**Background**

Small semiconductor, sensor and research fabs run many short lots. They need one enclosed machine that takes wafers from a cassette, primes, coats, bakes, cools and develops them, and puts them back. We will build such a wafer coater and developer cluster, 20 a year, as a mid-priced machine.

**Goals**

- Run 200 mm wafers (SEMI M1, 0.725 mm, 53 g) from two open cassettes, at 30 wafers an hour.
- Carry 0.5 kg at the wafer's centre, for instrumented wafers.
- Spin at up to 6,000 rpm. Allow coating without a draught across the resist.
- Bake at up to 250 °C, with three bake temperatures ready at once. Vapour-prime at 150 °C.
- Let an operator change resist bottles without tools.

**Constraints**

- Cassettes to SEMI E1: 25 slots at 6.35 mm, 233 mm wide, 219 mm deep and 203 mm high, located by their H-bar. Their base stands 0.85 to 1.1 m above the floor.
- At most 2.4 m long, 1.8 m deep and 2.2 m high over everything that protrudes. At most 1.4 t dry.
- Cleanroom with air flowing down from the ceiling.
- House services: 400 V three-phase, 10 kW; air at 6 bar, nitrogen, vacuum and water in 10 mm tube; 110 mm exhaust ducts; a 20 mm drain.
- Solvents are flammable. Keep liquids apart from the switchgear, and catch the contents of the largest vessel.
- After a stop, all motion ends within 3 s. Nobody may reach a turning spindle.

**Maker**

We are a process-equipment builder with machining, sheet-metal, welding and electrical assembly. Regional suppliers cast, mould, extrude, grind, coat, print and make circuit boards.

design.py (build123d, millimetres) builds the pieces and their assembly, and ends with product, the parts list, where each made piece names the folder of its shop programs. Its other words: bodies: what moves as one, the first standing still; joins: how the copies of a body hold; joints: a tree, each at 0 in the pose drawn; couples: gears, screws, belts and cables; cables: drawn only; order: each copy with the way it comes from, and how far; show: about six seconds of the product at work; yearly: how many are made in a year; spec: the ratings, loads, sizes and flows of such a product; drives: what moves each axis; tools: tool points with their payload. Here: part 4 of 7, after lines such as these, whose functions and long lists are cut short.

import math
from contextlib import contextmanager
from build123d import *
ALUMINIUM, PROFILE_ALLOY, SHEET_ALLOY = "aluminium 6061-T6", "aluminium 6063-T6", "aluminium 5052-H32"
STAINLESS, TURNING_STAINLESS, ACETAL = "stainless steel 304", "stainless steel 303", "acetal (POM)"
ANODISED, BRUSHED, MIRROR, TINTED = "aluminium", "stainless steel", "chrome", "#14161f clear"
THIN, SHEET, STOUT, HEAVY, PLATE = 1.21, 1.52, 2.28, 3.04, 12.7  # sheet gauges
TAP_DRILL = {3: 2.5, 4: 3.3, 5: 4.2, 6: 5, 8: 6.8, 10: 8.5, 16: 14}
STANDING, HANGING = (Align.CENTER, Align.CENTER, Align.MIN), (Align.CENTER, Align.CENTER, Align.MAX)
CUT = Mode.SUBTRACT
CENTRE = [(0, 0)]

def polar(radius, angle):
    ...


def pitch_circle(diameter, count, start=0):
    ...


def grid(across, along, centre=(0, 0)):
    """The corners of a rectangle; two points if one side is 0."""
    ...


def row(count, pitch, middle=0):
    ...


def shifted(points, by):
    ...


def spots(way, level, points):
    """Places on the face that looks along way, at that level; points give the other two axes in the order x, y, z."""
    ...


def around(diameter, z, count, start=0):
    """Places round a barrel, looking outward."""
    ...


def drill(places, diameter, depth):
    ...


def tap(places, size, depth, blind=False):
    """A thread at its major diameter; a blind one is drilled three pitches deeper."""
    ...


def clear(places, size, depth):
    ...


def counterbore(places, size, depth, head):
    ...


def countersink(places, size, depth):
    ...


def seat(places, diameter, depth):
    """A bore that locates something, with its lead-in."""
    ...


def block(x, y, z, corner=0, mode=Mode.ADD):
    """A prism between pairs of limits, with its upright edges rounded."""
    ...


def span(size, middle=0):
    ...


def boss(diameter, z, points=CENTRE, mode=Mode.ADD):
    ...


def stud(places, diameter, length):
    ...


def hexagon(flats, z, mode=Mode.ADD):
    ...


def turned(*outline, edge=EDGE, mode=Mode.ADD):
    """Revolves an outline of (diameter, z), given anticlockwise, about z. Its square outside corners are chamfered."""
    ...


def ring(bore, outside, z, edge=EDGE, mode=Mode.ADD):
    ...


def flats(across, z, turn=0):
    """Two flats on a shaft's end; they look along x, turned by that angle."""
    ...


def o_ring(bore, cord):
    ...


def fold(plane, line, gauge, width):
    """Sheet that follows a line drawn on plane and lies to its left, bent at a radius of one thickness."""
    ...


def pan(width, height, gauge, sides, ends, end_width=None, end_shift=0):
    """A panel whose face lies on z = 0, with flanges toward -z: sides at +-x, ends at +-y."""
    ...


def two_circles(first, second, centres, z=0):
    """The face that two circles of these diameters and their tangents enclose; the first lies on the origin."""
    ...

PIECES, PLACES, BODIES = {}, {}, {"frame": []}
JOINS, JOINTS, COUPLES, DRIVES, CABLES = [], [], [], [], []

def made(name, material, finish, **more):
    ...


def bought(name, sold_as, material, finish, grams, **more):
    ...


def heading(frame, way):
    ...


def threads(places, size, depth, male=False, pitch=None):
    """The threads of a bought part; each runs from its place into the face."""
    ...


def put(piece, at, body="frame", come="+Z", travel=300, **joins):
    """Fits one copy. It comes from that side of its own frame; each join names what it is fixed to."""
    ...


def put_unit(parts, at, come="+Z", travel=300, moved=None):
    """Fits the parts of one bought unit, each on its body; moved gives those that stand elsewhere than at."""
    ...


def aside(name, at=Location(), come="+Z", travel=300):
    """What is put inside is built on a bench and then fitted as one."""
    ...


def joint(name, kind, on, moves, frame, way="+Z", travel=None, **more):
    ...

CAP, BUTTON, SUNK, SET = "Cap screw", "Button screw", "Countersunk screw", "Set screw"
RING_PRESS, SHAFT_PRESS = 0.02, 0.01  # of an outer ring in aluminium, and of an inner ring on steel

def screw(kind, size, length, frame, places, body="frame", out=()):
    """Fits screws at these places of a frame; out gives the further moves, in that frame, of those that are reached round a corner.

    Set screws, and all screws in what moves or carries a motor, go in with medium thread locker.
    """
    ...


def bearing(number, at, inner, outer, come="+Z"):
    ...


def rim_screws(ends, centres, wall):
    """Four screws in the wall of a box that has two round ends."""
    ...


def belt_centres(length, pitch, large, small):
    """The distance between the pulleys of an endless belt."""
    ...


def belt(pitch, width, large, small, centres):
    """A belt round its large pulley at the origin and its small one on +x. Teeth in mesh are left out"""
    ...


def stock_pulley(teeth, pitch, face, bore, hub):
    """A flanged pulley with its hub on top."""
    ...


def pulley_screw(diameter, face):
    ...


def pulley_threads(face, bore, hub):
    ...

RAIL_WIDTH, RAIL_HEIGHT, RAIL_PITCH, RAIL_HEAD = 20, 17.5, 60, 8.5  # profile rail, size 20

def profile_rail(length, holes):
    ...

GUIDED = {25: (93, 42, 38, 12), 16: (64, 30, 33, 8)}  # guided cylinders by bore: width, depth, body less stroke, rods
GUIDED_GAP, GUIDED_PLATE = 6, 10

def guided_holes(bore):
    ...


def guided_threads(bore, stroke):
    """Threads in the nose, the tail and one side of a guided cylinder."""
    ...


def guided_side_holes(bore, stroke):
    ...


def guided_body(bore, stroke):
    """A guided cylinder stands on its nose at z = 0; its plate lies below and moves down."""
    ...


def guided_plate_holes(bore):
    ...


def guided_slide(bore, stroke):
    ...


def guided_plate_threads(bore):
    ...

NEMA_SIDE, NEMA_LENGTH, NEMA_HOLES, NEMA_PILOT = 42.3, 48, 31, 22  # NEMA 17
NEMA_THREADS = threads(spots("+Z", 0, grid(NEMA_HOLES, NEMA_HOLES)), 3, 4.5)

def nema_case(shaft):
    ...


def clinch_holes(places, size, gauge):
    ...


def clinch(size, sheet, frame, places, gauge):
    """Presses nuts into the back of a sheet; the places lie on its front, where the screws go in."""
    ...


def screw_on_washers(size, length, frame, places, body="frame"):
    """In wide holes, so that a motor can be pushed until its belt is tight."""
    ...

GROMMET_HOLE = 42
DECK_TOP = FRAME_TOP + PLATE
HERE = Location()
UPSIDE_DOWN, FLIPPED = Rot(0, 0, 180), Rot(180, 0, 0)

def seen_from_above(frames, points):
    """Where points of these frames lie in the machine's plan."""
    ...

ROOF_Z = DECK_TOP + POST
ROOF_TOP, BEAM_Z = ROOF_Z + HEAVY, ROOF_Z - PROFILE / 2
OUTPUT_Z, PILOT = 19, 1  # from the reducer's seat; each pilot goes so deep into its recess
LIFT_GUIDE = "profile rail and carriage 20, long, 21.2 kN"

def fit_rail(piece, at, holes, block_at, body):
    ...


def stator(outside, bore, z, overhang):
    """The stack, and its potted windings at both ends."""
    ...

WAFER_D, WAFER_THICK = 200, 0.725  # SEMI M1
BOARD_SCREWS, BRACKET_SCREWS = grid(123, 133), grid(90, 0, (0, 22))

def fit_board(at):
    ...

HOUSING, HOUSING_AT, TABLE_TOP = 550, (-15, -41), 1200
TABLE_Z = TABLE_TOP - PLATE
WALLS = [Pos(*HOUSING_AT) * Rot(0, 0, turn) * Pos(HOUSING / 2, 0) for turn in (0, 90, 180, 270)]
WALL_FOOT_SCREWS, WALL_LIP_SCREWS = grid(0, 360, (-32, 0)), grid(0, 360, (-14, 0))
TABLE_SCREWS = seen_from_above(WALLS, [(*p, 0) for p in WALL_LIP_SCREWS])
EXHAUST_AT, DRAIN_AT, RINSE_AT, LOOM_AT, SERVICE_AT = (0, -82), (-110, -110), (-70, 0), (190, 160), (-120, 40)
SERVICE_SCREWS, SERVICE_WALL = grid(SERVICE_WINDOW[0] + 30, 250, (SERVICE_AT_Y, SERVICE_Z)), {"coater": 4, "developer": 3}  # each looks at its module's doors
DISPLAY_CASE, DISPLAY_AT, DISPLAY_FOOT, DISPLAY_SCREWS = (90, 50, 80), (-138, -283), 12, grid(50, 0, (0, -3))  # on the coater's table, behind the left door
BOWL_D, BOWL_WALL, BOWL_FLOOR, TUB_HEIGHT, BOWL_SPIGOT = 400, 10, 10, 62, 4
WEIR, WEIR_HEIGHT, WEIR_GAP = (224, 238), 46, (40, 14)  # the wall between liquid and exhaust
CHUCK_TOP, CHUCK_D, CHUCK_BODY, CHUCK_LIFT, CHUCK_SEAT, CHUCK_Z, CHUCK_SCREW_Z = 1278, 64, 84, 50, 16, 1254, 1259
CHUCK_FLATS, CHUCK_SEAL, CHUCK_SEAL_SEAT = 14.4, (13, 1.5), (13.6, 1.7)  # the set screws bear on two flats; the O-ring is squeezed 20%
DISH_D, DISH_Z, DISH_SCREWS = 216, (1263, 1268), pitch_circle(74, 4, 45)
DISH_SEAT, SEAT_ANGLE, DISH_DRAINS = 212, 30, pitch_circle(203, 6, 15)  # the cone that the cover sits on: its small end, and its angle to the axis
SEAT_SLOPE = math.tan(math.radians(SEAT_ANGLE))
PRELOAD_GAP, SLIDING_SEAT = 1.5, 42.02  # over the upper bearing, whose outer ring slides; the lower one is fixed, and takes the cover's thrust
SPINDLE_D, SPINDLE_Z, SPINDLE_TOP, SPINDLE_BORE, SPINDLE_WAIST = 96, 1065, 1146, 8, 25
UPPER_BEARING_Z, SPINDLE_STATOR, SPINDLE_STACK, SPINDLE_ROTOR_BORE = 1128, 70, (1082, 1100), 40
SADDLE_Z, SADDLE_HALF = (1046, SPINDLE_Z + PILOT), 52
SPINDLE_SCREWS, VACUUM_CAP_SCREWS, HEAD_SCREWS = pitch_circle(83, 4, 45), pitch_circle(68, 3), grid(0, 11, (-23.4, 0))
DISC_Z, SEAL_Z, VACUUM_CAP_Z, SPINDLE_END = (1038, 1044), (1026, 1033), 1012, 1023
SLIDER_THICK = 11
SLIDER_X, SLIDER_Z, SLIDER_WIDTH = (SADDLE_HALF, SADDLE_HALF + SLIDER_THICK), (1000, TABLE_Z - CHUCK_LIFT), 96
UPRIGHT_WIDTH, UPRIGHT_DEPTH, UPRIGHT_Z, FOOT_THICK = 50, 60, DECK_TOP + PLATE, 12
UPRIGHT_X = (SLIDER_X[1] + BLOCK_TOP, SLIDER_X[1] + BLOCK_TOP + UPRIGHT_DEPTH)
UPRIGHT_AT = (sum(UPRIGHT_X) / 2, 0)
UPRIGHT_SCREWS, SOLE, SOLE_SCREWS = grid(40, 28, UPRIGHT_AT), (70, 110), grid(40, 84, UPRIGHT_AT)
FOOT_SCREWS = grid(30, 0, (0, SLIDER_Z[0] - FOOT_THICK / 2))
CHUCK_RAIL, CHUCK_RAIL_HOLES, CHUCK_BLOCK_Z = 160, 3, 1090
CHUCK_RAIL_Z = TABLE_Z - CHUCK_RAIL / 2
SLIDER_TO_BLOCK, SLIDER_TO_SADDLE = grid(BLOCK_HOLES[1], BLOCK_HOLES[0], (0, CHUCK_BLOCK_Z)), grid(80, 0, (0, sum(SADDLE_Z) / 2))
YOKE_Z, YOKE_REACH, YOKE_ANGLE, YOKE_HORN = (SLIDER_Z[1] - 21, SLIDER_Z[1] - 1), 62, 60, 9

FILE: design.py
SLIDER_TO_YOKE, YOKE_SCREWS = grid(66, 0, (0, sum(YOKE_Z) / 2)), [at for side in (-1, 1) for at in around(2 * YOKE_REACH, sum(YOKE_Z) / 2, 1, side * YOKE_ANGLE)]
YOKE_WALL = YOKE_REACH - SPINDLE_D / 2
STEPPER_AT, STEPPER_LEAD, LEAD_NUT_SCREWS = (36, 76), 4, grid(16, 0)
STEPPER_Z = SLIDER_Z[0] - FOOT_THICK
STEPPER_SCREWS = grid(NEMA_HOLES, NEMA_HOLES)
SPINDLE_MOTOR = "frameless servo motor 70 x 18, bore 40, 1.25 N m, 6000 rpm, 48 V, Hall sensors"
LEAD_STEPPER = "NEMA 17 stepper with absolute RS-485 encoder, lead screw Tr8 x 4 and nut, 24 V 1.2 A"


@made("Spindle housing", ALUMINIUM, ANODISED)
def make_spindle_housing():
    glued, lip = SPINDLE_STATOR + 0.05, UPPER_BEARING_Z + 12 + PRELOAD_GAP
    with BuildPart() as part:
        turned((glued, SPINDLE_Z), (SPINDLE_D, SPINDLE_Z), (SPINDLE_D, SPINDLE_TOP), (21, SPINDLE_TOP), (21, lip + 1), (36, lip + 1), (36, lip), (SLIDING_SEAT, lip),
               (SLIDING_SEAT, UPPER_BEARING_Z - 10), (67, UPPER_BEARING_Z - 10), (67, SPINDLE_STACK[1]), (glued, SPINDLE_STACK[1]))
        tap(spots("-Z", SPINDLE_Z, SPINDLE_SCREWS), 5, 14, blind=True)
        tap([at * Pos(0, 0, -YOKE_WALL) for at in YOKE_SCREWS], 5, 13, blind=True)
        drill(spots("-X", -SPINDLE_D / 2, [(0, SPINDLE_Z + 6)]), 7, 15)  # motor cable
    return part.part


@made("Spindle", TURNING_STAINLESS, BRUSHED)
def make_spindle():
    top, lower, upper, pressed = CHUCK_TOP - 6, SPINDLE_Z - 12, UPPER_BEARING_Z + 13, 20 + SHAFT_PRESS
    neck, step_z = CHUCK_SEAL_SEAT[0], top - CHUCK_SEAL_SEAT[1]
    with BuildPart() as part:
        turned((SPINDLE_BORE, SPINDLE_END), (12, SPINDLE_END), (12, DISC_Z[0] - 1), (14.96, DISC_Z[0] - 1), (14.96, DISC_Z[1]), (19.8, DISC_Z[1]), (19.8, lower - 1), (pressed, lower),
               (pressed, SPINDLE_Z), (SPINDLE_WAIST, SPINDLE_Z), (SPINDLE_WAIST, UPPER_BEARING_Z), (pressed, UPPER_BEARING_Z), (pressed, upper), (19.8, upper + 1), (19.8, CHUCK_Z),
               (CHUCK_SEAT - 0.03, CHUCK_Z), (CHUCK_SEAT - 0.03, step_z), (neck, step_z), (neck, top), (SPINDLE_BORE, top))
        flats(CHUCK_FLATS, (CHUCK_Z + 1, top))
    return part.part


@bought("Chuck seal", "ORING 13x1.5", "rubber FKM", "black rubber", 0.15)
def make_chuck_seal():
    with BuildPart() as part:
        o_ring(*CHUCK_SEAL)
    return part.part


@bought("Preload spring", "wave spring for bearing 6004, 41.5 x 36.5, strip 0.5, 3 free, 150 N at 1.5", "spring steel", "bright steel", 1.3, flexible=True)
def make_preload_spring():
    strip, low, high = 0.5, -0.15, PRELOAD_GAP + 0.15
    crests = [(x, high - strip if k % 2 else low) for k, x in enumerate(row(7, 9.75))]
    with BuildPart() as part:
        with BuildSketch(Plane.XZ):
            Polygon(*crests, *[(x, z + strip) for x, z in crests[::-1]], align=None)
        extrude(amount=21, both=True)
        ring(36.5, 41.5, (low, high), edge=0, mode=Mode.INTERSECT)
    return part.part


@made("Rotor sleeve", TURNING_STAINLESS, BRUSHED)
def make_rotor_sleeve():
    low, collar, glued = SPINDLE_STACK[0] - 1, SPINDLE_STACK[1] + 1, SPINDLE_ROTOR_BORE - 0.04
    with BuildPart() as part:
        turned((SPINDLE_WAIST + 0.04, low), (glued, low), (glued, collar), (44, collar), (44, collar + 4), (SPINDLE_WAIST + 0.04, collar + 4))
    return part.part


@bought("Spindle stator", SPINDLE_MOTOR, "laminated silicon steel", "copper", 290)
def make_spindle_stator():
    with BuildPart() as part:
        stator(SPINDLE_STATOR, 50, SPINDLE_STACK, 6)
    return part.part


@bought("Spindle rotor", SPINDLE_MOTOR, "steel ring with neodymium magnets", "nickel", 95)
def make_spindle_rotor():
    with BuildPart() as part:
        ring(SPINDLE_ROTOR_BORE, 48.8, (SPINDLE_STACK[0] - 1, SPINDLE_STACK[1] + 1))
    return part.part


@bought("Speed ring", "magnetic encoder ring 35, bore 15, 4096 counts", "stainless steel 420", "black steel", 30)
def make_speed_ring():
    with BuildPart() as part:
        ring(15, 35, DISC_Z)
    return part.part


@bought("Speed head", "encoder read head for ring 35, 5 V", "PBT-GF30", "black plastic", 5)
def make_speed_head():
    with BuildPart() as part:
        block((-27, -18.3), span(18), (DISC_Z[0], SADDLE_Z[0]), corner=1)
        clear(spots("-Z", DISC_Z[0], HEAD_SCREWS), 3, 8)
    return part.part


@made("Vacuum cap", ALUMINIUM, ANODISED)
def make_vacuum_cap():
    floor = SPINDLE_END - 3
    with BuildPart() as part:
        turned((0, VACUUM_CAP_Z), (78, VACUUM_CAP_Z), (78, SADDLE_Z[0]), (58, SADDLE_Z[0]), (58, SEAL_Z[1]), (22, SEAL_Z[1]), (22, SEAL_Z[0]), (16, SEAL_Z[0]), (16, floor), (0, floor))
        tap(spots("-Z", VACUUM_CAP_Z, CENTRE), 5, floor - VACUUM_CAP_Z)
        clear(spots("-Z", VACUUM_CAP_Z, VACUUM_CAP_SCREWS), 4, SADDLE_Z[0] - VACUUM_CAP_Z)
        drill(spots("-X", -39, [(0, DISC_Z[0] + 2)]), 5.5, 12)  # encoder cable
    return part.part


@bought("Vacuum seal", "rotary lip seal 12 x 22 x 7, PTFE lip", "rubber FKM", "black rubber", 4)
def make_vacuum_seal():
    with BuildPart() as part:
        turned((12, SEAL_Z[0] + 1), (14, SEAL_Z[0] + 1), (14, SEAL_Z[1] - 2), (19, SEAL_Z[1] - 2), (19, SEAL_Z[0]), (22, SEAL_Z[0]), (22, SEAL_Z[1]), (13, SEAL_Z[1]), edge=0)
    return part.part


@made("Chuck", ALUMINIUM, "dark grey paint")  # coated with PTFE
def make_chuck():
    skirt = CHUCK_Z - 8
    with BuildPart() as part:
        turned((50, skirt), (CHUCK_BODY, skirt), (CHUCK_BODY, DISH_Z[0]), (CHUCK_D, DISH_Z[0]), (CHUCK_D, CHUCK_TOP), (0, CHUCK_TOP), (0, CHUCK_TOP - 5.5),
               (CHUCK_SEAT, CHUCK_TOP - 5.5), (CHUCK_SEAT, CHUCK_Z), (50, CHUCK_Z))
        drill(spots("+Z", CHUCK_TOP, CENTRE), 4.5, 6)
        with BuildSketch(Plane.XY.offset(CHUCK_TOP)):  # vacuum grooves
            for diameter in (54, 30):
                Circle(diameter / 2 + 1)
                Circle(diameter / 2 - 1, mode=CUT)
            for turn in (0, 90):
                Rectangle(54, 2, rotation=turn)
        extrude(amount=-0.6, mode=CUT)
        drill(around(CHUCK_BODY, CHUCK_SCREW_Z, 2), 5, 23)
        tap(around(CHUCK_BODY, CHUCK_SCREW_Z, 2), 4, CHUCK_BODY / 2)
        tap(spots("+Z", DISH_Z[0], DISH_SCREWS), 3, 9, blind=True)
    return part.part


@made("Spin dish", ALUMINIUM, ANODISED)
def make_spin_dish():
    """Turns with the coater's chuck, under the blade's way. With the cover it makes a chamber that has no inlet, so the air stays in it."""
    (low, top), thick, bore = DISH_Z, DISH_Z[1] - DISH_Z[0], CHUCK_D + 0.05
    with BuildPart() as part:
        turned((bore, low), (DISH_D, low), (DISH_D, top - (DISH_D - DISH_SEAT) / 2 / SEAT_SLOPE), (DISH_SEAT, top), (bore, top), edge=0.3)
        drill(spots("+Z", top, DISH_DRAINS), 3, thick)  # the resist that is flung off leaves here, at the chamber's wall
        countersink(spots("+Z", top, DISH_SCREWS), 3, thick)
    return part.part


@made("Spindle saddle", ALUMINIUM, ANODISED)
def make_spindle_saddle():
    thick = SADDLE_Z[1] - SADDLE_Z[0]
    top, under = (lambda points: spots("+Z", SADDLE_Z[1], points)), (lambda points: spots("-Z", SADDLE_Z[0], points))
    with BuildPart() as part:
        block(span(2 * SADDLE_HALF), (-SADDLE_HALF, STEPPER_AT[1] + 16), SADDLE_Z, corner=4)
        drill(top(CENTRE), SPINDLE_D + 0.04, PILOT)
        seat(spots("+Z", SPINDLE_Z, CENTRE), 42 - RING_PRESS, 12)
        drill(top(CENTRE), 36, thick)
        counterbore(under(SPINDLE_SCREWS), 5, thick, 5.5)
        tap(under(VACUUM_CAP_SCREWS), 4, 8, blind=True)
        tap(under(HEAD_SCREWS), 3, 5, blind=True)
        drill(top([STEPPER_AT]), 10.4, thick)
        clear(top(shifted(LEAD_NUT_SCREWS, STEPPER_AT)), 3, thick)
        tap(spots("+X", SADDLE_HALF, SLIDER_TO_SADDLE), 5, 11, blind=True)
    return part.part


@made("Spindle slider", ALUMINIUM, ANODISED)
def make_spindle_slider():
    with BuildPart() as part:
        block(SLIDER_X, span(SLIDER_WIDTH), SLIDER_Z)
        countersink(spots("-X", SLIDER_X[0], SLIDER_TO_BLOCK), 5, SLIDER_THICK)
        clear(spots("+X", SLIDER_X[1], SLIDER_TO_SADDLE + SLIDER_TO_YOKE), 5, SLIDER_THICK)
    return part.part


@made("Spindle yoke", ALUMINIUM, ANODISED)
def make_spindle_yoke():
    """Ties the housing's upper end to the slider, so that housing, saddle and slider are one closed frame."""
    (cos, sin), (back_x, back_y) = polar(1, YOKE_ANGLE), polar(YOKE_HORN, YOKE_ANGLE + 90)
    half = [(SADDLE_HALF, (YOKE_REACH - SADDLE_HALF * cos) / sin)] + [(back_x + reach * cos, back_y + reach * sin) for reach in (YOKE_REACH, SPINDLE_D / 4)]
    with BuildPart() as part:
        with BuildSketch(Plane.XY.offset(YOKE_Z[0])):
            Polygon(*half, *[(x, -y) for x, y in half[::-1]], align=None)
            Circle(SPINDLE_D / 2, mode=CUT)
        extrude(amount=YOKE_Z[1] - YOKE_Z[0])
        countersink(YOKE_SCREWS, 5, YOKE_WALL + 1)
        tap(spots("+X", SADDLE_HALF, SLIDER_TO_YOKE), 5, 11, blind=True)
    return part.part


@made("Lift upright", ALUMINIUM, ANODISED)
def make_lift_upright():
    with BuildPart() as part:
        block(UPRIGHT_X, span(UPRIGHT_WIDTH), (UPRIGHT_Z, TABLE_Z))
        tap(spots("-X", UPRIGHT_X[0], [(0, z) for z in row(CHUCK_RAIL_HOLES, RAIL_PITCH, CHUCK_RAIL_Z)]), 5, 15, blind=True)
        tap(spots("+Z", TABLE_Z, UPRIGHT_SCREWS) + spots("-Z", UPRIGHT_Z, UPRIGHT_SCREWS), 6, 15, blind=True)
        clear(spots("+X", UPRIGHT_X[1], FOOT_SCREWS), 5, UPRIGHT_DEPTH)
    return part.part


@made("Upright sole", ALUMINIUM, ANODISED)
def make_upright_sole():
    with BuildPart() as part:
        block(span(SOLE[0], UPRIGHT_AT[0]), span(SOLE[1]), (DECK_TOP, UPRIGHT_Z), corner=6)
        countersink(spots("-Z", DECK_TOP, UPRIGHT_SCREWS), 6, PLATE)
        clear(spots("+Z", UPRIGHT_Z, SOLE_SCREWS), 6, PLATE)
    return part.part


@made("Stepper foot", ALUMINIUM, ANODISED)
def make_stepper_foot():
    top = lambda points: spots("+Z", SLIDER_Z[0], points)
    with BuildPart() as part:
        block((12, UPRIGHT_X[0]), (-SLIDER_WIDTH / 2, STEPPER_AT[1] + 26), (STEPPER_Z, SLIDER_Z[0]), corner=6)
        drill(top([STEPPER_AT]), NEMA_PILOT + 0.2, FOOT_THICK)
        clear(top(shifted(STEPPER_SCREWS, STEPPER_AT)), 3, FOOT_THICK)
        tap(spots("+X", UPRIGHT_X[0], FOOT_SCREWS), 5, 12, blind=True)
    return part.part


@bought("Chuck rail", LIFT_GUIDE, "bearing steel", "ground steel", 355)
def make_chuck_rail():
    with BuildPart() as part:
        profile_rail(CHUCK_RAIL, CHUCK_RAIL_HOLES)
    return part.part


@bought("Lead stepper", LEAD_STEPPER, "steel", "black paint", 380, threads=NEMA_THREADS)
def make_lead_stepper():
    with BuildPart() as part:
        nema_case(8)
    return part.part


@bought("Stepper screw", LEAD_STEPPER, STAINLESS, "bright steel", 60)
def make_stepper_screw():
    with BuildPart() as part:
        turned((0, -29.9), (8, -29.9), (8, 135), (0, 135))
    return part.part


@bought("Stepper nut", LEAD_STEPPER, "brass", "brass", 14, threads=threads(spots("+Z", 0, LEAD_NUT_SCREWS), 3, 5))
def make_stepper_nut():
    with BuildPart() as part:
        turned((8.2, -5), (22, -5), (22, 0), (10.2, 0), (10.2, 10), (8.2, 10), edge=0)
        tap(spots("+Z", 0, LEAD_NUT_SCREWS), 3, 5)
    return part.part


def build_spindle(name, at):
    lift, turning, lead = f"{name} chuck lift", f"{name} spindle", f"{name} lead screw"
    on_upright = lambda z: at * Location(Plane((UPRIGHT_X[0], 0, z), x_dir=(0, 0, 1), z_dir=(-1, 0, 0)))
    put("Lift upright", at)
    fit_rail("Chuck rail", on_upright(CHUCK_RAIL_Z), CHUCK_RAIL_HOLES, on_upright(CHUCK_BLOCK_Z), lift)
    put("Spindle slider", at, lift, "-X")
    screw(SUNK, 5, 16, at, spots("-X", SLIDER_X[0], SLIDER_TO_BLOCK), lift)
    with aside(turning, at, "-X"):
        saddle = put("Spindle saddle", at, lift)
        fixed = bearing("6004", at * Pos(0, 0, SPINDLE_Z - 12), turning, lift)
        with aside(f"{name} rotor", at):  # it is pressed in while a sleeve under the saddle backs the inner ring
            shaft = put("Spindle", at, turning)
            rotor = put("Spindle rotor", at, turning, "-Z", glue=put("Rotor sleeve", at, turning, glue=shaft))
            floating = bearing("6004", at * Pos(0, 0, UPPER_BEARING_Z), turning, lift)
        JOINS.extend([[fixed[0], shaft, "press"], [floating[0], shaft, "press"], [fixed[1], saddle, "press"]])
        with aside(f"{name} motor housing", at):
            case = put("Spindle stator", at, lift, "-Z", glue=put("Spindle housing", at, lift))
            put("Preload spring", at * Pos(0, 0, UPPER_BEARING_Z + 12), lift, "-Z")
        screw(CAP, 5, 25, at, spots("-Z", SADDLE_Z[0] + 5.5, SPINDLE_SCREWS), lift)
        put("Spindle yoke", at, lift, "+X")
        screw(SUNK, 5, 25, at, YOKE_SCREWS, lift)
        put("Speed ring", at, turning, "-Z", glue=shaft)
        put("Speed head", at, lift, "-Z")
        screw(CAP, 3, 12, at, spots("-Z", DISC_Z[0], HEAD_SCREWS), lift)
        with aside(f"{name} vacuum cap", at, "-Z"):
            put("Vacuum seal", at, lift, press=put("Vacuum cap", at, lift))
            put("Push-in fitting", at * Pos(0, 0, VACUUM_CAP_Z) * FLIPPED, lift)
        screw(CAP, 4, 40, at, spots("-Z", VACUUM_CAP_Z, VACUUM_CAP_SCREWS), lift)
    screw(CAP, 5, 20, at, spots("+X", SLIDER_X[1], SLIDER_TO_SADDLE + SLIDER_TO_YOKE), lift)
    motor, nut_at = at * Pos(*STEPPER_AT, STEPPER_Z), at * Pos(*STEPPER_AT, SADDLE_Z[0])
    with aside(f"{name} stepper", at, [(0, 0, -60), (-1, 0, 0), (0, 0, -300)]):
        put("Stepper foot", at)
        stepper, lead_screw, nut = put_unit({"Lead stepper": "frame", "Stepper screw": lead, "Stepper nut": lift}, motor, "-Z", moved={"Stepper nut": nut_at})
        screw(CAP, 3, 16, motor, spots("+Z", FOOT_THICK, STEPPER_SCREWS))
    screw(CAP, 5, 70, at, spots("+X", UPRIGHT_X[1], FOOT_SCREWS))
    screw(CAP, 3, 25, nut_at, spots("+Z", SADDLE_Z[1] - SADDLE_Z[0], LEAD_NUT_SCREWS), lift)
    put("Upright sole", at, come="-Z")
    screw(SUNK, 6, 25, at, spots("-Z", DECK_TOP, UPRIGHT_SCREWS))
    joint(lift, "slide", "frame", lift, at * Pos(UPRIGHT_X[0], 0, CHUCK_BLOCK_Z), travel=(0, CHUCK_LIFT))
    joint(turning, "hinge", lift, turning, at * Pos(0, 0, UPPER_BEARING_Z))
    joint(lead, "hinge", "frame", lead, motor)
    COUPLES.append({"follows": lead, "drive": lift, "ratio": -360 / STEPPER_LEAD, "between": [lead_screw, nut], "unit": True})
    DRIVES.append({"joint": lift, "by": [stepper, lead_screw], "rated": 200, "peak": 240, "speed": 50})
    DRIVES.append({"joint": turning, "by": [case, rotor], "rated": 1.25, "peak": 3.5, "speed": 36000})


# ======================================================================================================================
# Dispense arm. Its origin lies under the column; x points to the bowl's centre. What lies under the table
# ======================================================================================================================

ARM_REACH, ARM_BEARING, ARM_PARKED, ARM_SWING, ARM_LIFT = 290, 143, -50, 90, 40
ARM_AT = polar(ARM_REACH, ARM_BEARING)
ARM_BASE = Pos(*ARM_AT) * Rot(0, 0, ARM_BEARING - 180)
ARM = ARM_BASE * Rot(0, 0, ARM_PARKED)
ARM_CYLINDER_X, ARM_NOSE = 112, TABLE_Z - GUIDED[25][2] - ARM_LIFT
ARM_CYLINDER_SCREWS = seen_from_above([ARM_BASE], [(x + ARM_CYLINDER_X, y, 0) for x, y in guided_holes(25)])
SLED_THICK, SLED_TOP = 9.53, ARM_NOSE - GUIDED_GAP - GUIDED_PLATE
SLED_Z = SLED_TOP - SLED_THICK
PIVOT_HEIGHT, PIVOT_SPIGOT, PIVOT_SCREWS = 70, 40, pitch_circle(50, 3, 60)
SWING_TEETH, SWING_FACE = (80, 16), 7
SWING_CENTRES, SWING_PULLEY_Z = belt_centres(232, 2, *SWING_TEETH), SLED_Z - SWING_FACE - 10.5
ARM_SHAFT, ARM_SHAFT_LENGTH, ARM_Z, ARM_HEIGHT, ARM_WALL, ARM_ENDS = 20, 390, 1450, 32, 6, (76, 62)
SLEEVE_LENGTH, SLEEVE_WALL, ARM_HUB_FLANGE = 200, 2, 12
ARM_SCREWS, ARM_LID_SCREWS = pitch_circle(50, 3, 60), rim_screws(ARM_ENDS, ARM_REACH, ARM_WALL)
SLEEVE_SCREWS = around(ARM_ENDS[0], ARM_Z - ARM_HUB_FLANGE / 2, 2, 90)
HEAD_D, HEAD_HEIGHT, NOZZLE_LENGTH, NOZZLE_THREAD = 56, 90, 35, 10
NOZZLE_ANGLES = sorted(row(4, 2.6), key=abs)  # about the column: each of these four swings over the wafer's centre
NOZZLES, NOZZLE_HEAD_SCREWS = shifted([polar(ARM_REACH, angle) for angle in NOZZLE_ANGLES], (-ARM_REACH, 0)), grid(42, 0)
NOZZLES_FITTED = {"coater": 4 * ["Nozzle"], "developer": 2 * ["Spray nozzle"]}  # two pumped resists, pre-wet and a syringe line; developer and water
FERRULE_SEAT, FERRULE_ANGLE, FERRULE_TOP, PORT_WEB = 6.4, 30, 18, 5  # screwing a nozzle home squeezes the ferrule between its cone and the web in the head's port
FERRULE_SLOPE = math.tan(math.radians(FERRULE_ANGLE))
EDGE_RADIUS, EDGE_BEARING, EDGE_SCREW_Z = 18, -45, 15 - HEAD_HEIGHT  # the edge rinse stands at the row's outer end, so that all nozzles stay inside the splash ring
EDGE_PORT = polar(EDGE_RADIUS, EDGE_BEARING)
NEEDLE_SHANK, NEEDLE_Z, NEEDLE_BEND, NEEDLE_SLANT, EDGE_BEAD = 8, (-20, 30), -29, 30, 2  # its jet slants outward, and lands so far inside the wafer's edge
BATH, BATH_HEIGHT, BATH_WALL, BATH_FLOOR, BATH_SCREWS = 64, 100, 5, 45, grid(36, 0)
BATH_DRAIN, BATH_FEED = (0, -14), (0, 14)
(BATH_AT,) = seen_from_above([ARM], [(ARM_REACH, 0, 0)])
SWING_STEPPER = "NEMA 17 stepper with absolute RS-485 encoder, 0.45 N m, 24 V 1.2 A"


def air_cylinder(bore, stroke, upright=True):
    """An upright one has a spring rod lock, which 2.5 bar releases: it stays where it is when the air is dumped. The cover's lock has its own 6 bar line."""
    return f"guided air cylinder {bore} x {stroke}, with cushions{', rod lock' * upright} and reed switches"


def cylinder_threads(bore, stroke):
    return threads(guided_threads(bore, stroke), 5, 10)


@bought("Arm cylinder", air_cylinder(25, ARM_LIFT), "aluminium", ANODISED, 760, threads=cylinder_threads(25, ARM_LIFT))
def make_arm_cylinder():
    with BuildPart() as part:
        guided_body(25, ARM_LIFT)
    return part.part


@bought("Arm piston", air_cylinder(25, ARM_LIFT), "steel", "bright steel", 480, threads=guided_plate_threads(25))
def make_arm_piston():
    with BuildPart() as part:
        guided_slide(25, ARM_LIFT)
    return part.part


@made("Arm sled", ALUMINIUM, ANODISED)
def make_arm_sled():
    top = lambda points: spots("+Z", SLED_TOP, points)
    with BuildPart() as part:
        block((-36, ARM_CYLINDER_X + 22), span(72), (SLED_Z, SLED_TOP), corner=10)
        drill(top(CENTRE), PIVOT_SPIGOT + 0.6, SLED_THICK)  # the countersunk screws centre the pivot
        countersink(spots("-Z", SLED_Z, PIVOT_SCREWS), 4, SLED_THICK)
        drill(top([(SWING_CENTRES, 0)]), NEMA_PILOT + 2, SLED_THICK)  # with 1 each way to tighten the belt
        drill(top(shifted(STEPPER_SCREWS, (SWING_CENTRES, 0))), 5, SLED_THICK)
        clear(top(shifted(guided_plate_holes(25), (ARM_CYLINDER_X, 0))), 5, SLED_THICK)
    return part.part


@made("Arm pivot", ALUMINIUM, ANODISED)
def make_arm_pivot():
    top = SLED_TOP + PIVOT_HEIGHT
    with BuildPart() as part:
        turned((32, SLED_Z), (PIVOT_SPIGOT, SLED_Z), (PIVOT_SPIGOT, SLED_TOP), (60, SLED_TOP), (60, top), (32, top), (32, top - 7), (29, top - 7), (29, SLED_Z + 7), (32, SLED_Z + 7))
        tap(spots("-Z", SLED_TOP, PIVOT_SCREWS), 4, 9, blind=True)
    return part.part


@bought("Arm shaft", "ground hollow shaft 20 h6 x 14, 390 long", "stainless steel 420", "ground steel", 480)
def make_arm_shaft():
    with BuildPart() as part:
        ring(14, ARM_SHAFT, (ARM_Z - ARM_SHAFT_LENGTH, ARM_Z))
    return part.part


@bought("Bearing collar", "shaft collar 20 with bearing shoulder", STAINLESS, BRUSHED, 45, threads=threads(around(32, 6, 1), 4, 6))
def make_bearing_collar():
    with BuildPart() as part:
        turned((ARM_SHAFT, 0), (23.5, 0), (23.5, 1), (32, 1), (32, 11), (ARM_SHAFT, 11), edge=0.3)
        tap(around(32, 6, 1), 4, 8)
    return part.part


@bought("Swing stepper", SWING_STEPPER, "steel", "black paint", 380, threads=NEMA_THREADS)
def make_swing_stepper():
    with BuildPart() as part:
        nema_case(5)
    return part.part


@bought("Swing shaft", SWING_STEPPER, "steel", "bright steel", 8)
def make_swing_shaft():
    with BuildPart() as part:
        turned((0, -29.9), (5, -29.9), (5, 24), (0, 24))
    return part.part


@bought("Swing wheel", "timing pulley GT2, 80 teeth, 6 mm belt, bore 20, with set screw", "aluminium", ANODISED, 55, threads=pulley_threads(SWING_FACE, ARM_SHAFT, 32))
def make_swing_wheel():
    with BuildPart() as part:
        stock_pulley(SWING_TEETH[0], 2, SWING_FACE, ARM_SHAFT, 32)
        ring(ARM_SHAFT, 23.5, (SWING_FACE + 9.5, SWING_FACE + 10.5), edge=0)
    return part.part


@bought("Swing pinion", "timing pulley GT2, 16 teeth, 6 mm belt, bore 5, with set screw", "aluminium", ANODISED, 5, threads=pulley_threads(SWING_FACE, 5, 13))
def make_swing_pinion():
    with BuildPart() as part:
        stock_pulley(SWING_TEETH[1], 2, SWING_FACE, 5, 13)
    return part.part


@bought("Swing belt", "timing belt GT2, 6 wide, endless, 232 long", "rubber", "black rubber", 2, flexible=True)
def make_swing_belt():
    with BuildPart() as part:
        belt(2, 6, *SWING_TEETH, SWING_CENTRES)
    return part.part


ARM_HUB_SCREW_Z = ARM_Z - ARM_HUB_FLANGE - 8


@made("Arm hub", ALUMINIUM, ANODISED)
def make_arm_hub():
    flange, under, bore = ARM_ENDS[0] - 2 * SLEEVE_WALL - 0.3, ARM_Z - ARM_HUB_FLANGE, ARM_SHAFT + 0.02
    with BuildPart() as part:
        turned((bore, under - 16), (36, under - 16), (36, under), (flange, under), (flange, ARM_Z), (bore, ARM_Z))
        tap(spots("+Z", ARM_Z, ARM_SCREWS), 4, ARM_HUB_FLANGE)
        tap(around(36, ARM_HUB_SCREW_Z, 4)[:2], 5, 10)
        tap(around(flange, ARM_Z - ARM_HUB_FLANGE / 2, 2, 90), 3, 7, blind=True)
    return part.part


@made("Arm sleeve", STAINLESS, MIRROR)
def make_arm_sleeve():
    with BuildPart() as part:
        ring(ARM_ENDS[0] - 2 * SLEEVE_WALL, ARM_ENDS[0], (ARM_Z - SLEEVE_LENGTH, ARM_Z), edge=0)
        clear(SLEEVE_SCREWS, 3, SLEEVE_WALL + 1)
    return part.part


@made("Dispense arm", ALUMINIUM, ANODISED)
def make_dispense_arm():
    floor = lambda points: spots("+Z", ARM_WALL, points)
    with BuildPart() as part:
        extrude(two_circles(*ARM_ENDS, ARM_REACH), ARM_HEIGHT, dir=(0, 0, 1))
        extrude(two_circles(*[d - 2 * ARM_WALL for d in ARM_ENDS], ARM_REACH, ARM_WALL), ARM_HEIGHT, dir=(0, 0, 1), mode=CUT)
        drill(floor(CENTRE), 16, ARM_WALL)
        drill(floor(shifted(NOZZLES + [EDGE_PORT], (ARM_REACH, 0))), 6, ARM_WALL)
        clear(floor(ARM_SCREWS + shifted(NOZZLE_HEAD_SCREWS, (ARM_REACH, 0))), 4, ARM_WALL)
        tap(spots("+Z", ARM_HEIGHT, ARM_LID_SCREWS), 3, 7, blind=True)
    return part.part


@made("Arm lid", STAINLESS, MIRROR)
def make_arm_lid():
    with BuildPart() as part:
        extrude(two_circles(*[d + 1 for d in ARM_ENDS], ARM_REACH), SHEET, dir=(0, 0, 1))
        clear(spots("+Z", SHEET, ARM_LID_SCREWS), 3, SHEET)
    return part.part


@made("Nozzle head", ACETAL, "white plastic", threads=threads(spots("-Z", -HEAD_HEIGHT, NOZZLES), 10, NOZZLE_THREAD + 2))
def make_nozzle_head():
    with BuildPart() as part:
        turned((0, -HEAD_HEIGHT), (HEAD_D, -HEAD_HEIGHT), (HEAD_D, 0), (0, 0))
        ports = spots("-Z", -HEAD_HEIGHT, NOZZLES)
        tap(ports, 10, NOZZLE_THREAD + 2)
        drill(ports, TAP_DRILL[10], FERRULE_TOP)
        drill(ports, 4.3, FERRULE_TOP + PORT_WEB)
        drill(spots("+Z", 0, NOZZLES), TAP_DRILL[10], HEAD_HEIGHT - FERRULE_TOP - PORT_WEB)
        with Locations(*spots("+Z", FERRULE_TOP + PORT_WEB - HEAD_HEIGHT, NOZZLES)):  # the drill's point leads the tube into the web
            Cone(0, TAP_DRILL[10] / 2, 0.3 * TAP_DRILL[10], align=HANGING, mode=CUT)
        drill(spots("+Z", 0, [EDGE_PORT]), NEEDLE_SHANK + 0.1, HEAD_HEIGHT)
        tap(around(HEAD_D, EDGE_SCREW_Z, 1, EDGE_BEARING), 4, HEAD_D / 2 - EDGE_RADIUS)
        tap(spots("+Z", 0, NOZZLE_HEAD_SCREWS), 4, 12, blind=True)
    return part.part


def nozzle(*tip):
    """tip: the bore's outline, from the end of the tube's socket to the mouth."""
    cone = NOZZLE_THREAD - (FERRULE_SEAT - 4) / 2 / FERRULE_SLOPE
    turned((5, -NOZZLE_LENGTH), (12, 14 - NOZZLE_LENGTH), (12, 0), (7.6, 0), (7.6, 3), (10, 3), (10, NOZZLE_THREAD), (FERRULE_SEAT, NOZZLE_THREAD), (4, cone),
           (4, 20 - NOZZLE_LENGTH), *tip, edge=0)


NOZZLE_THREADS = threads(spots("+Z", NOZZLE_THREAD, CENTRE), 10, NOZZLE_THREAD - 3, male=True)


@made("Nozzle", "PTFE", "white plastic", threads=NOZZLE_THREADS)
def make_nozzle():
    with BuildPart() as part:
        nozzle((2, 20 - NOZZLE_LENGTH), (2, -NOZZLE_LENGTH))
    return part.part


@bought("Spray nozzle", "full cone spray nozzle M10 with swirl insert, 60 degrees, orifice 0.6, 0.2 l/min at 2 bar", "PTFE", "white plastic", 7, threads=NOZZLE_THREADS)
def make_spray_nozzle():  # drawn without its swirl insert
    with BuildPart() as part:
        nozzle((3, 20 - NOZZLE_LENGTH), (3, 3 - NOZZLE_LENGTH), (0.6, 1 - NOZZLE_LENGTH), (0.6, -NOZZLE_LENGTH))
    return part.part


@bought("Ferrule", "ferrule for 4 mm tube, 60 degree cone", "PTFE", "white plastic", 0.6)
def make_ferrule():  # drawn as squeezed
    cone = lambda rise: (FERRULE_SEAT + 2 * rise * FERRULE_SLOPE, NOZZLE_THREAD + rise)
    with BuildPart() as part:
        turned((4, NOZZLE_THREAD - 1.7), cone(-1.7), cone(1.4), (cone(1.4)[0], FERRULE_TOP), (4, FERRULE_TOP), edge=0)
    return part.part


@bought("Edge needle", "edge rinse needle, bore 0.3, tip bent 30 degrees, shank 8 swaged on 4 mm PTFE tube", "stainless steel 316", BRUSHED, 15)
def make_edge_needle():
    """It is turned until its jet points outward, and a set screw holds it."""
    low, top = NEEDLE_Z
    bend = [Pos(0, 0, NEEDLE_BEND) * Rot(180 - NEEDLE_SLANT, 0, 0)]
    length = (NOZZLE_LENGTH + NEEDLE_BEND) / math.cos(math.radians(NEEDLE_SLANT))
    with BuildPart() as part:
        turned((0, NEEDLE_BEND - 0.5), (2, NEEDLE_BEND - 0.5), (2, low - 3), (NEEDLE_SHANK, low), (NEEDLE_SHANK, top), (4, top), (4, low + 5), (0, low + 5), edge=0)
        stud(bend, 1.2, length)
        boss(0.4, (NEEDLE_BEND - 0.2, low + 5), mode=CUT)
        drill([bend[0] * Pos(0, 0, length)], 0.3, length)
    return part.part


@made("Parking bath", "PP", "#b9bab4 plastic")
def make_parking_bath():
    with BuildPart() as part:
        block(span(BATH), span(BATH), (0, BATH_HEIGHT), corner=10)
        block(span(BATH - 2 * BATH_WALL), span(BATH - 2 * BATH_WALL), (BATH_FLOOR, BATH_HEIGHT), corner=8.5, mode=CUT)
        tap(spots("-Z", 0, BATH_SCREWS), 5, 14, blind=True)
        for port, size in ((BATH_DRAIN, 10), (BATH_FEED, 5)):  # solvent wets the floor, so that its vapour keeps the tips from drying
            drill(spots("-Z", 0, [port]), TAP_DRILL[size], BATH_FLOOR)
            tap(spots("-Z", 0, [port]), size, 12)
    return part.part


@bought("Drain nipple", "hose nipple M10, bore 7, for 10 mm hose", "PP", "white plastic", 4, threads=threads(spots("+Z", 0, CENTRE), 10, 9, male=True))
def make_drain_nipple():
    with BuildPart() as part:
        boss(10, (-9, 0))
        hexagon(14, (0, 6))
        boss(9, (6, 28))
        boss(7, (-9, 28), mode=CUT)
    return part.part


def build_arm_drive(name, at):
    lift, swing, rotor = f"{name} arm lift", f"{name} arm swing", f"{name} arm rotor"
    base = at * ARM_BASE
    put("Arm sled", base, lift)
    with aside(f"{name} pivot", base):
        put("Arm pivot", base, lift)
        bearing("6804", base * Pos(0, 0, SLED_Z), swing, lift, "-Z")
        bearing("6804", base * Pos(0, 0, SLED_TOP + PIVOT_HEIGHT - 7), swing, lift)
    screw(SUNK, 4, 16, base, spots("-Z", SLED_Z, PIVOT_SCREWS), lift)
    motor = base * Pos(SWING_CENTRES, 0, SLED_TOP) * FLIPPED
    stepper = put_unit({"Swing stepper": lift, "Swing shaft": rotor}, motor, "-Z")
    screw_on_washers(3, 14, motor, spots("+Z", SLED_THICK, STEPPER_SCREWS), lift)
    nose = base * Pos(ARM_CYLINDER_X, 0, ARM_NOSE)
    cylinder = put_unit({"Arm cylinder": "frame", "Arm piston": lift}, nose)
    screw(CAP, 5, 16, nose, spots("-Z", SLED_Z - ARM_NOSE, guided_plate_holes(25)), lift)
    put("Arm shaft", base, swing, travel=450)
    collar = base * Pos(0, 0, SLED_TOP + PIVOT_HEIGHT) * Rot(0, 0, 90)
    put("Bearing collar", collar, swing, travel=450)
    screw(SET, 4, 6, collar, around(32, 6, 1), swing)
    pulleys = []
    for piece, x, body, hub, length in (("Swing wheel", 0, swing, 32, 6), ("Swing pinion", SWING_CENTRES, rotor, 13, 4)):
        wheel = base * Pos(x, 0, SWING_PULLEY_Z) * Rot(0, 0, 90)
        pulleys.append(put(piece, wheel, body, "-Z"))
        screw(SET, 4, length, wheel, pulley_screw(hub, SWING_FACE), body)
    band = put("Swing belt", base * Pos(0, 0, SWING_PULLEY_Z + 1.5), lift, "wound")
    joint(lift, "slide", "frame", lift, nose, travel=(-ARM_LIFT, 0))
    joint(swing, "hinge", lift, swing, base * Pos(0, 0, SLED_TOP), travel=(0, ARM_SWING))
    joint(rotor, "hinge", lift, rotor, motor, "-Z")
    COUPLES.append({"follows": rotor, "drive": swing, "between": pulleys[::-1], "belt": band})
    DRIVES.append({"joint": lift, "by": cylinder, "rated": 220, "peak": 290, "speed": 80, "brake": True})
    DRIVES.append({"joint": swing, "by": stepper, "rated": 1.6, "peak": 2.2, "speed": 90})

def fit_dispense_arm(name, at):
    swing, arm = f"{name} arm swing", at * ARM
    put("Arm hub", arm, swing)
    for hole in around(36, ARM_HUB_SCREW_Z, 4)[:2]:
        screw(SET, 5, 8, arm, [hole], swing, out=[tuple(40 * v for v in heading(hole, "+Z")), (0, 0, 600)])
    put("Arm sleeve", arm, swing)
    screw(BUTTON, 3, 8, arm, SLEEVE_SCREWS, swing)
    under, head = arm * Pos(0, 0, ARM_Z), arm * Pos(ARM_REACH, 0, ARM_Z)
    with aside(f"{name} arm", arm):
        put("Dispense arm", under, swing)
        put("Nozzle head", head, swing, "-Z")
        screw(CAP, 4, 16, head, spots("+Z", ARM_WALL, NOZZLE_HEAD_SCREWS), swing)
        for (x, y), piece in zip(NOZZLES, NOZZLES_FITTED[name]):
            put("Ferrule", head * Pos(x, y, -HEAD_HEIGHT), swing, "-Z")
            put(piece, head * Pos(x, y, -HEAD_HEIGHT), swing, "-Z")
        if name == "coater":
            put("Edge needle", head * Pos(*EDGE_PORT, -HEAD_HEIGHT), swing, "-Z")
            screw(SET, 4, 6, head, around(2 * EDGE_RADIUS + NEEDLE_SHANK + 12, EDGE_SCREW_Z, 1, EDGE_BEARING), swing)
    screw(CAP, 4, 16, under, spots("+Z", ARM_WALL, ARM_SCREWS), swing)
    put("Arm lid", under * Pos(0, 0, ARM_HEIGHT), swing)
    screw(BUTTON, 3, 6, under, spots("+Z", ARM_HEIGHT + SHEET, ARM_LID_SCREWS), swing)


def build_spinner(name, at):
    for number, wall in enumerate(WALLS, 1):
        piece, nuts = ("Service wall", spots("+X", 0, SERVICE_SCREWS)) if number == SERVICE_WALL[name] else ("Housing wall", [])
        with aside(f"{name} wall {number}", travel=1200):
            clinch(4, put(piece, at * wall), at * wall, spots("+Z", TABLE_Z, WALL_LIP_SCREWS) + nuts, STOUT)
        screw(BUTTON, 5, 12, at * wall, spots("+Z", DECK_TOP + STOUT, WALL_FOOT_SCREWS))
    with aside(f"{name} spindle unit", travel=1200):
        build_spindle(name, at)
    screw(CAP, 6, 25, at, spots("+Z", UPRIGHT_Z, SOLE_SCREWS))
    with aside(f"{name} table", travel=1200):
        table = put("Spinner table", at * Pos(0, 0, TABLE_Z))
        with aside(f"{name} arm drive", come="-Z", travel=450):
            build_arm_drive(name, at)
        screw(SUNK, 5, 20, at, spots("+Z", TABLE_TOP, ARM_CYLINDER_SCREWS))
        bath = at * Pos(*BATH_AT, TABLE_TOP)
        with aside(f"{name} bath"):
            put("Parking bath", bath)
            for piece, port in (("Drain nipple", BATH_DRAIN), ("Push-in fitting", BATH_FEED)):
                put(piece, bath * Pos(*port) * FLIPPED)
        screw(CAP, 5, 25, bath, spots("-Z", -PLATE, BATH_SCREWS))
        if name == "coater":
            put("Cover mast", at * GANTRY)
            screw(SUNK, 6, 30, at * GANTRY, spots("-Z", TABLE_Z, MAST_SCREWS))
            put("Process display", at * Pos(*DISPLAY_AT, TABLE_TOP))
            screw(BUTTON, 4, 20, at * Pos(*DISPLAY_AT), spots("-Z", TABLE_Z, DISPLAY_SCREWS))
    screw(SUNK, 6, 25, at, spots("+Z", TABLE_TOP, UPRIGHT_SCREWS))
    screw(SUNK, 4, 20, at, spots("+Z", TABLE_TOP, TABLE_SCREWS))
    top = at * Pos(0, 0, TABLE_TOP)
    with aside(f"{name} bowl"):
        bowl = put("Bowl", top, rests=table)
        put("Exhaust spigot", top * Pos(*EXHAUST_AT), come="-Z", weld=bowl)  # hot gas welds
        put("Drain spigot", top * Pos(*DRAIN_AT), come="-Z", weld=bowl)
    with aside(f"{name} baffle"):
        put("Baffle", top, rests=bowl)
        put("Push-in fitting", top * Pos(*RINSE_AT, WEIR_HEIGHT) * FLIPPED)
    put("Chuck seal", at * Pos(0, 0, CHUCK_TOP - 6 - CHUCK_SEAL_SEAT[1] / 2), f"{name} spindle", travel=20, press=f"Spindle-{len(PLACES['Spindle'])}")
    with aside(f"{name} chuck"):  # its screws are tightened with the spindle raised
        put("Chuck", at, f"{name} spindle")
        screw(SET, 4, 10, at, around(CHUCK_FLATS + 20, CHUCK_SCREW_Z, 2), f"{name} spindle")
    if name == "coater":
        put("Spin dish", at, "coater spindle")
        screw(SUNK, 3, 12, at, spots("+Z", DISH_Z[1], DISH_SCREWS), "coater spindle")
    put("Splash ring", top * Pos(0, 0, TUB_HEIGHT), rests=bowl)
    fit_dispense_arm(name, at)
    service = at * WALLS[SERVICE_WALL[name] - 1]  # the bowl's hoses are clamped on through its window
    put("Service cover", service, come="+X", travel=30)
    screw(BUTTON, 4, 8, service, spots("+X", SHEET, SERVICE_SCREWS))
    if name == "coater":
        fit_cover(at)


# ======================================================================================================================
# The shelf over each spinner, with its card cage and board, and the coater's turning cover on its mast
# ======================================================================================================================

SHELF, SHELF_AT, SHELF_Z, SHELF_RIM = (500, 555), (35, -42), 1600, 20
HANGERS = grid(460, 510, SHELF_AT)
CAGE, CAGE_AT, CAGE_FOOT = (186, 210, 180), (191, -165), 18
CAGE_SCREWS, AMPLIFIER_SCREWS = grid(140, CAGE[1] + 22), grid(0, 160)
SHELF_BOARD = Pos(-80, -270, SHELF_Z)
COVER_Z, COVER_ROOM, COVER_THICK, COVER_STROKE, COVER_NOSE = 1495, 14, 20, 250, 1594
COVER_D, COVER_SKIRT, COVER_GAP, COVER_MOUNT = 224, 4, 0.5, (20, 15)  # the gap stays over the dish's face, so that only the cones touch
COVER_LIFT = COVER_Z - DISH_Z[1]
COVER_HOUSING_TOP = COVER_NOSE - GUIDED_GAP - GUIDED_PLATE
COVER_BEARING_Z = COVER_HOUSING_TOP - 20
COVER_CYLINDER_SCREWS = shifted(guided_side_holes(25, COVER_STROKE), (0, COVER_NOSE))
GANTRY = Rot(0, 0, -34)  # on it y points from the spindle to the mast, which stands on the spinner's table
BOOM_THICK, BOOM_Y, BOOM_Z = 15.88, (-30, 249), (1606, 1872)
BOOM_X = (GUIDED[25][1] / 2, GUIDED[25][1] / 2 + BOOM_THICK)
MAST = 45
MAST_AT = (BOOM_X[0] - MAST / 2, BOOM_Y[1] - MAST / 2)
MAST_SCREWS, BOOM_SCREWS = grid(26, 26, MAST_AT), grid(22, 226, (MAST_AT[1], sum(BOOM_Z) / 2))
SHELF_NUTS = shifted(CAGE_SCREWS + AMPLIFIER_SCREWS, CAGE_AT) + seen_from_above([SHELF_BOARD], [(*p, 0) for p in BRACKET_SCREWS])


@made("Shelf", STAINLESS, BRUSHED)
def make_shelf():
    top = lambda points: spots("+Z", 0, shifted(points, (-SHELF_AT[0], -SHELF_AT[1])))
    with BuildPart() as part:
        pan(*SHELF, STOUT, SHELF_RIM, SHELF_RIM)
        across, along = (BOOM_X[0] - MAST - 3, BOOM_X[1] + 3), (-GUIDED[25][0] / 2 - 3, BOOM_Y[1] + 3)
        with BuildSketch(), Locations(Pos(-SHELF_AT[0], -SHELF_AT[1]) * GANTRY * Pos(sum(across) / 2, sum(along) / 2)):  # it touches neither mast nor cylinder
            RectangleRounded(across[1] - across[0], along[1] - along[0], 6)
        extrude(amount=-STOUT, mode=CUT)
        drill(top([LOOM_AT]), GROMMET_HOLE, STOUT)
        clear(top(HANGERS), 4, STOUT)
        clinch_holes(top(SHELF_NUTS), 4, STOUT)
    return part.part


@made("Hanger", TURNING_STAINLESS, BRUSHED)
def make_hanger():
    with BuildPart() as part:
        boss(12, (SHELF_Z, ROOF_Z))
        tap(spots("+Z", ROOF_Z, CENTRE) + spots("-Z", SHELF_Z, CENTRE), 4, 11, blind=True)
    return part.part


@made("Cage side", SHEET_ALLOY, "#55575b paint")
def make_cage_side():
    width, half, height = CAGE[0], CAGE[1] / 2, CAGE[2]
    with BuildPart() as part:
        fold(Plane.YZ, [(-half - CAGE_FOOT, 0), (SHEET - half, 0), (SHEET - half, height), (-0.3, height)], SHEET, width)
        with BuildSketch(Plane.XZ), Locations((0, height / 2)), GridLocations(56, 15, 3, 9):
            SlotOverall(44, 6)
        extrude(amount=half + 1, mode=CUT)
        clear(spots("+Z", SHEET, CAGE_SCREWS[::2]), 4, SHEET)
    return part.part


@bought("Spindle amplifier", "servo amplifier 48 V, 20 A, 50 A peak, RS-485, with safe stop input, zero speed output and dynamic brake", "aluminium", "black paint", 900)
def make_spindle_amplifier():
    with BuildPart() as part:
        block(span(60), span(176), (0, 3), corner=4)
        block(span(60), span(140), (3, 130), corner=3)
        for z in (30, 65, 100):
            block((-36, -30), span(60), span(12, z))  # keyed sockets
        clear(spots("+Z", 3, AMPLIFIER_SCREWS), 4, 3)
    return part.part


@made("Cover mast", ALUMINIUM, ANODISED)
def make_cover_mast():
    with BuildPart() as part:
        block(span(MAST, MAST_AT[0]), span(MAST, MAST_AT[1]), (TABLE_TOP, BOOM_Z[1]))
        tap(spots("-Z", TABLE_TOP, MAST_SCREWS), 6, 19, blind=True)
        tap(spots("+X", BOOM_X[0], BOOM_SCREWS), 6, 16, blind=True)
    return part.part


@made("Cover boom", ALUMINIUM, ANODISED)
def make_cover_boom():
    length, height = BOOM_Y[1] - BOOM_Y[0], BOOM_Z[1] - BOOM_Z[0]
    with BuildPart() as part:
        with BuildSketch(Plane.YZ.offset(BOOM_X[0])), Locations((sum(BOOM_Y) / 2, sum(BOOM_Z) / 2)):
            RectangleRounded(length, height, 4)
            RectangleRounded(length - 120, height - 100, 25, mode=CUT)
        extrude(amount=BOOM_THICK)
        countersink(spots("+X", BOOM_X[1], COVER_CYLINDER_SCREWS), 5, BOOM_THICK)
        countersink(spots("+X", BOOM_X[1], BOOM_SCREWS), 6, BOOM_THICK)
    return part.part


@bought("Cover cylinder", air_cylinder(25, COVER_STROKE), "aluminium", ANODISED, 2350, threads=cylinder_threads(25, COVER_STROKE))
def make_cover_cylinder():
    with BuildPart() as part:
        guided_body(25, COVER_STROKE)
    return part.part


@bought("Cover piston", air_cylinder(25, COVER_STROKE), "steel", "bright steel", 1050, threads=guided_plate_threads(25))
def make_cover_piston():
    with BuildPart() as part:
        guided_slide(25, COVER_STROKE)
    return part.part


@made("Cover housing", ALUMINIUM, ANODISED)
def make_cover_housing():
    under = COVER_BEARING_Z - 4
    with BuildPart() as part:
        turned((22, under), (54, under), (54, COVER_HOUSING_TOP), (26 - RING_PRESS, COVER_HOUSING_TOP), (26 - RING_PRESS, COVER_BEARING_Z), (22, COVER_BEARING_Z))
        clear(spots("-Z", under, guided_plate_holes(25)), 5, COVER_HOUSING_TOP - under)
    return part.part


@made("Cover stem", TURNING_STAINLESS, BRUSHED)
def make_cover_stem():
    foot, neck, pressed = COVER_Z + COVER_THICK - PILOT + COVER_MOUNT[1], COVER_BEARING_Z - 14, 10 + SHAFT_PRESS
    with BuildPart() as part:
        turned((0, foot), (20, foot), (20, neck), (14, neck), (14, COVER_BEARING_Z), (pressed, COVER_BEARING_Z), (pressed, COVER_BEARING_Z + 17), (0, COVER_BEARING_Z + 17))
        tap(spots("-Z", foot, CENTRE), 5, 10, blind=True)
    return part.part


@bought("Cover mount", "rubber-metal mount 20 x 15, M5, male and female", "rubber FKM", "black rubber", 12,
        threads=threads(spots("-Z", 0, CENTRE), 5, 8) + threads(spots("-Z", COVER_MOUNT[1], CENTRE), 5, 8, male=True))
def make_cover_mount():
    """Lets the cover shift and tilt until it sits true on the dish."""
    diameter, height = COVER_MOUNT
    with BuildPart() as part:
        turned((0, 0), (diameter, 0), (diameter, height), (5, height), (5, height + 8), (0, height + 8))
        tap(spots("-Z", 0, CENTRE), 5, 8)
    return part.part


@made("Spin cover", ALUMINIUM, ANODISED)
def make_spin_cover():
    """The cone in its skirt lands on the dish's at any angle. It centres the cover without play, shuts the chamber, and is the clutch."""
    inside, stem, recess = WAFER_D + 6, COVER_THICK - PILOT, COVER_MOUNT[0] + 0.1
    with BuildPart() as part:
        turned((0, COVER_ROOM), (inside, COVER_ROOM), (inside, COVER_GAP), (DISH_SEAT - 2 * COVER_GAP * SEAT_SLOPE, COVER_GAP), (DISH_SEAT + 2 * COVER_SKIRT * SEAT_SLOPE, -COVER_SKIRT),
               (COVER_D, -COVER_SKIRT), (COVER_D, COVER_THICK), (recess, COVER_THICK), (recess, stem), (0, stem), edge=0.3)
        countersink(spots("-Z", COVER_ROOM, CENTRE), 5, stem - COVER_ROOM)
    return part.part


@bought("Cover spacer", "spacer ring 25.9 x 22 x 4", STAINLESS, BRUSHED, 5)
def make_cover_spacer():
    """Takes the cover's thrust from the outer rings to the cylinder's plate."""
    with BuildPart() as part:
        ring(22, 25.9, (COVER_BEARING_Z + 16, COVER_HOUSING_TOP), edge=0)
    return part.part


def fit_cover(spinner):
    gantry = spinner * GANTRY
    at = gantry * UPSIDE_DOWN
    nose = at * Pos(0, 0, COVER_NOSE)
    with aside("cover unit", travel=600):
        put("Cover boom", gantry)
        cylinder = put_unit({"Cover cylinder": "frame", "Cover piston": "cover lift"}, nose, "+X")
        screw(SUNK, 5, 25, gantry, spots("+X", BOOM_X[1], COVER_CYLINDER_SCREWS))
        with aside("cover bearing", at, "-Z"):
            housing, stem = put("Cover housing", at, "cover lift"), put("Cover stem", at, "cover", "-Z")
            for tier in (0, 1):
                inner, outer = bearing("6000", at * Pos(0, 0, COVER_BEARING_Z + 8 * tier), "cover", "cover lift")
                JOINS.extend([[inner, stem, "press"], [outer, housing, "press"]])
            put("Cover spacer", at, "cover lift")
        screw(CAP, 5, 30, at, spots("-Z", COVER_BEARING_Z - 4, guided_plate_holes(25)), "cover lift")
        put("Cover mount", at * Pos(0, 0, COVER_Z + COVER_THICK - PILOT), "cover", "-Z")
        put("Spin cover", spinner * Pos(0, 0, COVER_Z), "cover", "-Z")
        screw(SUNK, 5, 12, at, spots("-Z", COVER_Z + COVER_ROOM, CENTRE), "cover")
    screw(SUNK, 6, 30, gantry, spots("+X", BOOM_X[1], BOOM_SCREWS))
    joint("cover lift", "slide", "frame", "cover lift", nose, travel=(-COVER_LIFT, 0))
    # The cover is pressed on at 3 bar, 170 N with its weight. Wet, its cone then carries 3.6 N m, and the hardest stop asks 2.4; it is too steep to stick.
    joint("cover", "hinge", "cover lift", "cover", at * Pos(0, 0, COVER_BEARING_Z), holds_by="load")
    DRIVES.append({"joint": "cover lift", "by": cylinder, "rated": 220, "peak": 290, "speed": 100, "brake": True})


def hang_shelf(name, at):
    with aside(f"{name} shelf", come="-Z", travel=450):
        shelf = put("Shelf", at * Pos(*SHELF_AT, SHELF_Z))
        clinch(4, shelf, at, spots("+Z", SHELF_Z, SHELF_NUTS), STOUT)
        put("Grommet", at * Pos(*LOOM_AT, SHELF_Z), travel=30, snap=shelf)
        cage = at * Pos(*CAGE_AT, SHELF_Z)
        put("Spindle amplifier", cage)
        screw(BUTTON, 4, 8, cage, spots("+Z", 3, AMPLIFIER_SCREWS))
        for side in (HERE, UPSIDE_DOWN):
            put("Cage side", cage * side)
        screw(BUTTON, 4, 6, cage, spots("+Z", SHEET, CAGE_SCREWS))
        fit_board(at * SHELF_BOARD)
        for x, y in HANGERS:
            put("Hanger", at * Pos(x, y))
        screw(BUTTON, 4, 10, at, spots("-Z", SHELF_Z - STOUT, HANGERS))
    screw(SUNK, 4, 12, at, spots("+Z", ROOF_TOP, HANGERS))


# ======================================================================================================================
# Stacks of hot and cool plates. A module's origin lies under its wafer, on the drawer's underside. All
# ======================================================================================================================

MODULES = {"near": ("hot", "hot", "hot"), "far": ("cool", "cool", "hot", "primer")}  # the near stack stands over the switchgear, so no water goes to it
MODULE_Z = [955 + 100 * tier for tier in range(4)]
DRAWER_X, DRAWER_WIDTH, DRAWER_HEIGHT, DRAWER_PLAY = (-200, 150), 284, 88, 1
DRAWER_SIDE = {"near": 1, "far": -1}  # a drawer slides in on runners, and is screwed to this side of its rack, away from the spinner
RACK_X, RACK_WIDTH, RACK_FLANGE = (-260, 150), DRAWER_WIDTH + DRAWER_PLAY, 24  # the room between the shaft wall and the back is the exhaust shaft
RACK_MIDDLE = sum(RACK_X) / 2
RACK_SIDES = [Pos(RACK_MIDDLE, 0) * Rot(0, 0, turn) * Pos(0, RACK_WIDTH / 2) for turn in (0, 180)]
RUNNER, BACK_FLANGE, BACK_SCREW_X = (336, 12, 6), 24, RACK_X[0] + 15
DRAWER_SCREWS, RACK_SCREWS = grid(240, 0, (0, 40)), grid(340, 0, (0, 16))
RACK_HOLES = seen_from_above(RACK_SIDES, [(*p, 0) for p in RACK_SCREWS])
SHAFT_X = (RACK_X[0] + DRAWER_X[0]) / 2
RACK_BOARD_X, RACK_LEAD_WAY = -140, (SHAFT_X, 40)
SPACER, SPACERS, PLATE_D, PLATE_THICK = 27, [(90, 0), (-70, -62), (-70, 62)], 230, 22
BACKING_Z = STOUT + SPACER
PLATE_Z = BACKING_Z + HEAVY
PLATE_TOP = PLATE_Z + PLATE_THICK
POCKET_D, POCKET_DEPTH = WAFER_D + 0.6, 2  # its 45 degree flank leads the wafer in and keeps it there; smaller wafers take a guide ring
OVEN_SLOT = (220, 25)
COIL_D, COIL_RUNS, COIL_TURN_X, COIL_END_X = 6.5, (85, 40), 45, -135
COIL_GROOVE, UNION_GRIP, UNION_LENGTH = 7, 10, 32
COIL_Z = PLATE_Z + COIL_GROOVE / 2
PINS, PIN_D, PIN_LENGTH, PIN_LIFT = pitch_circle(54, 3), 3, 45, 16
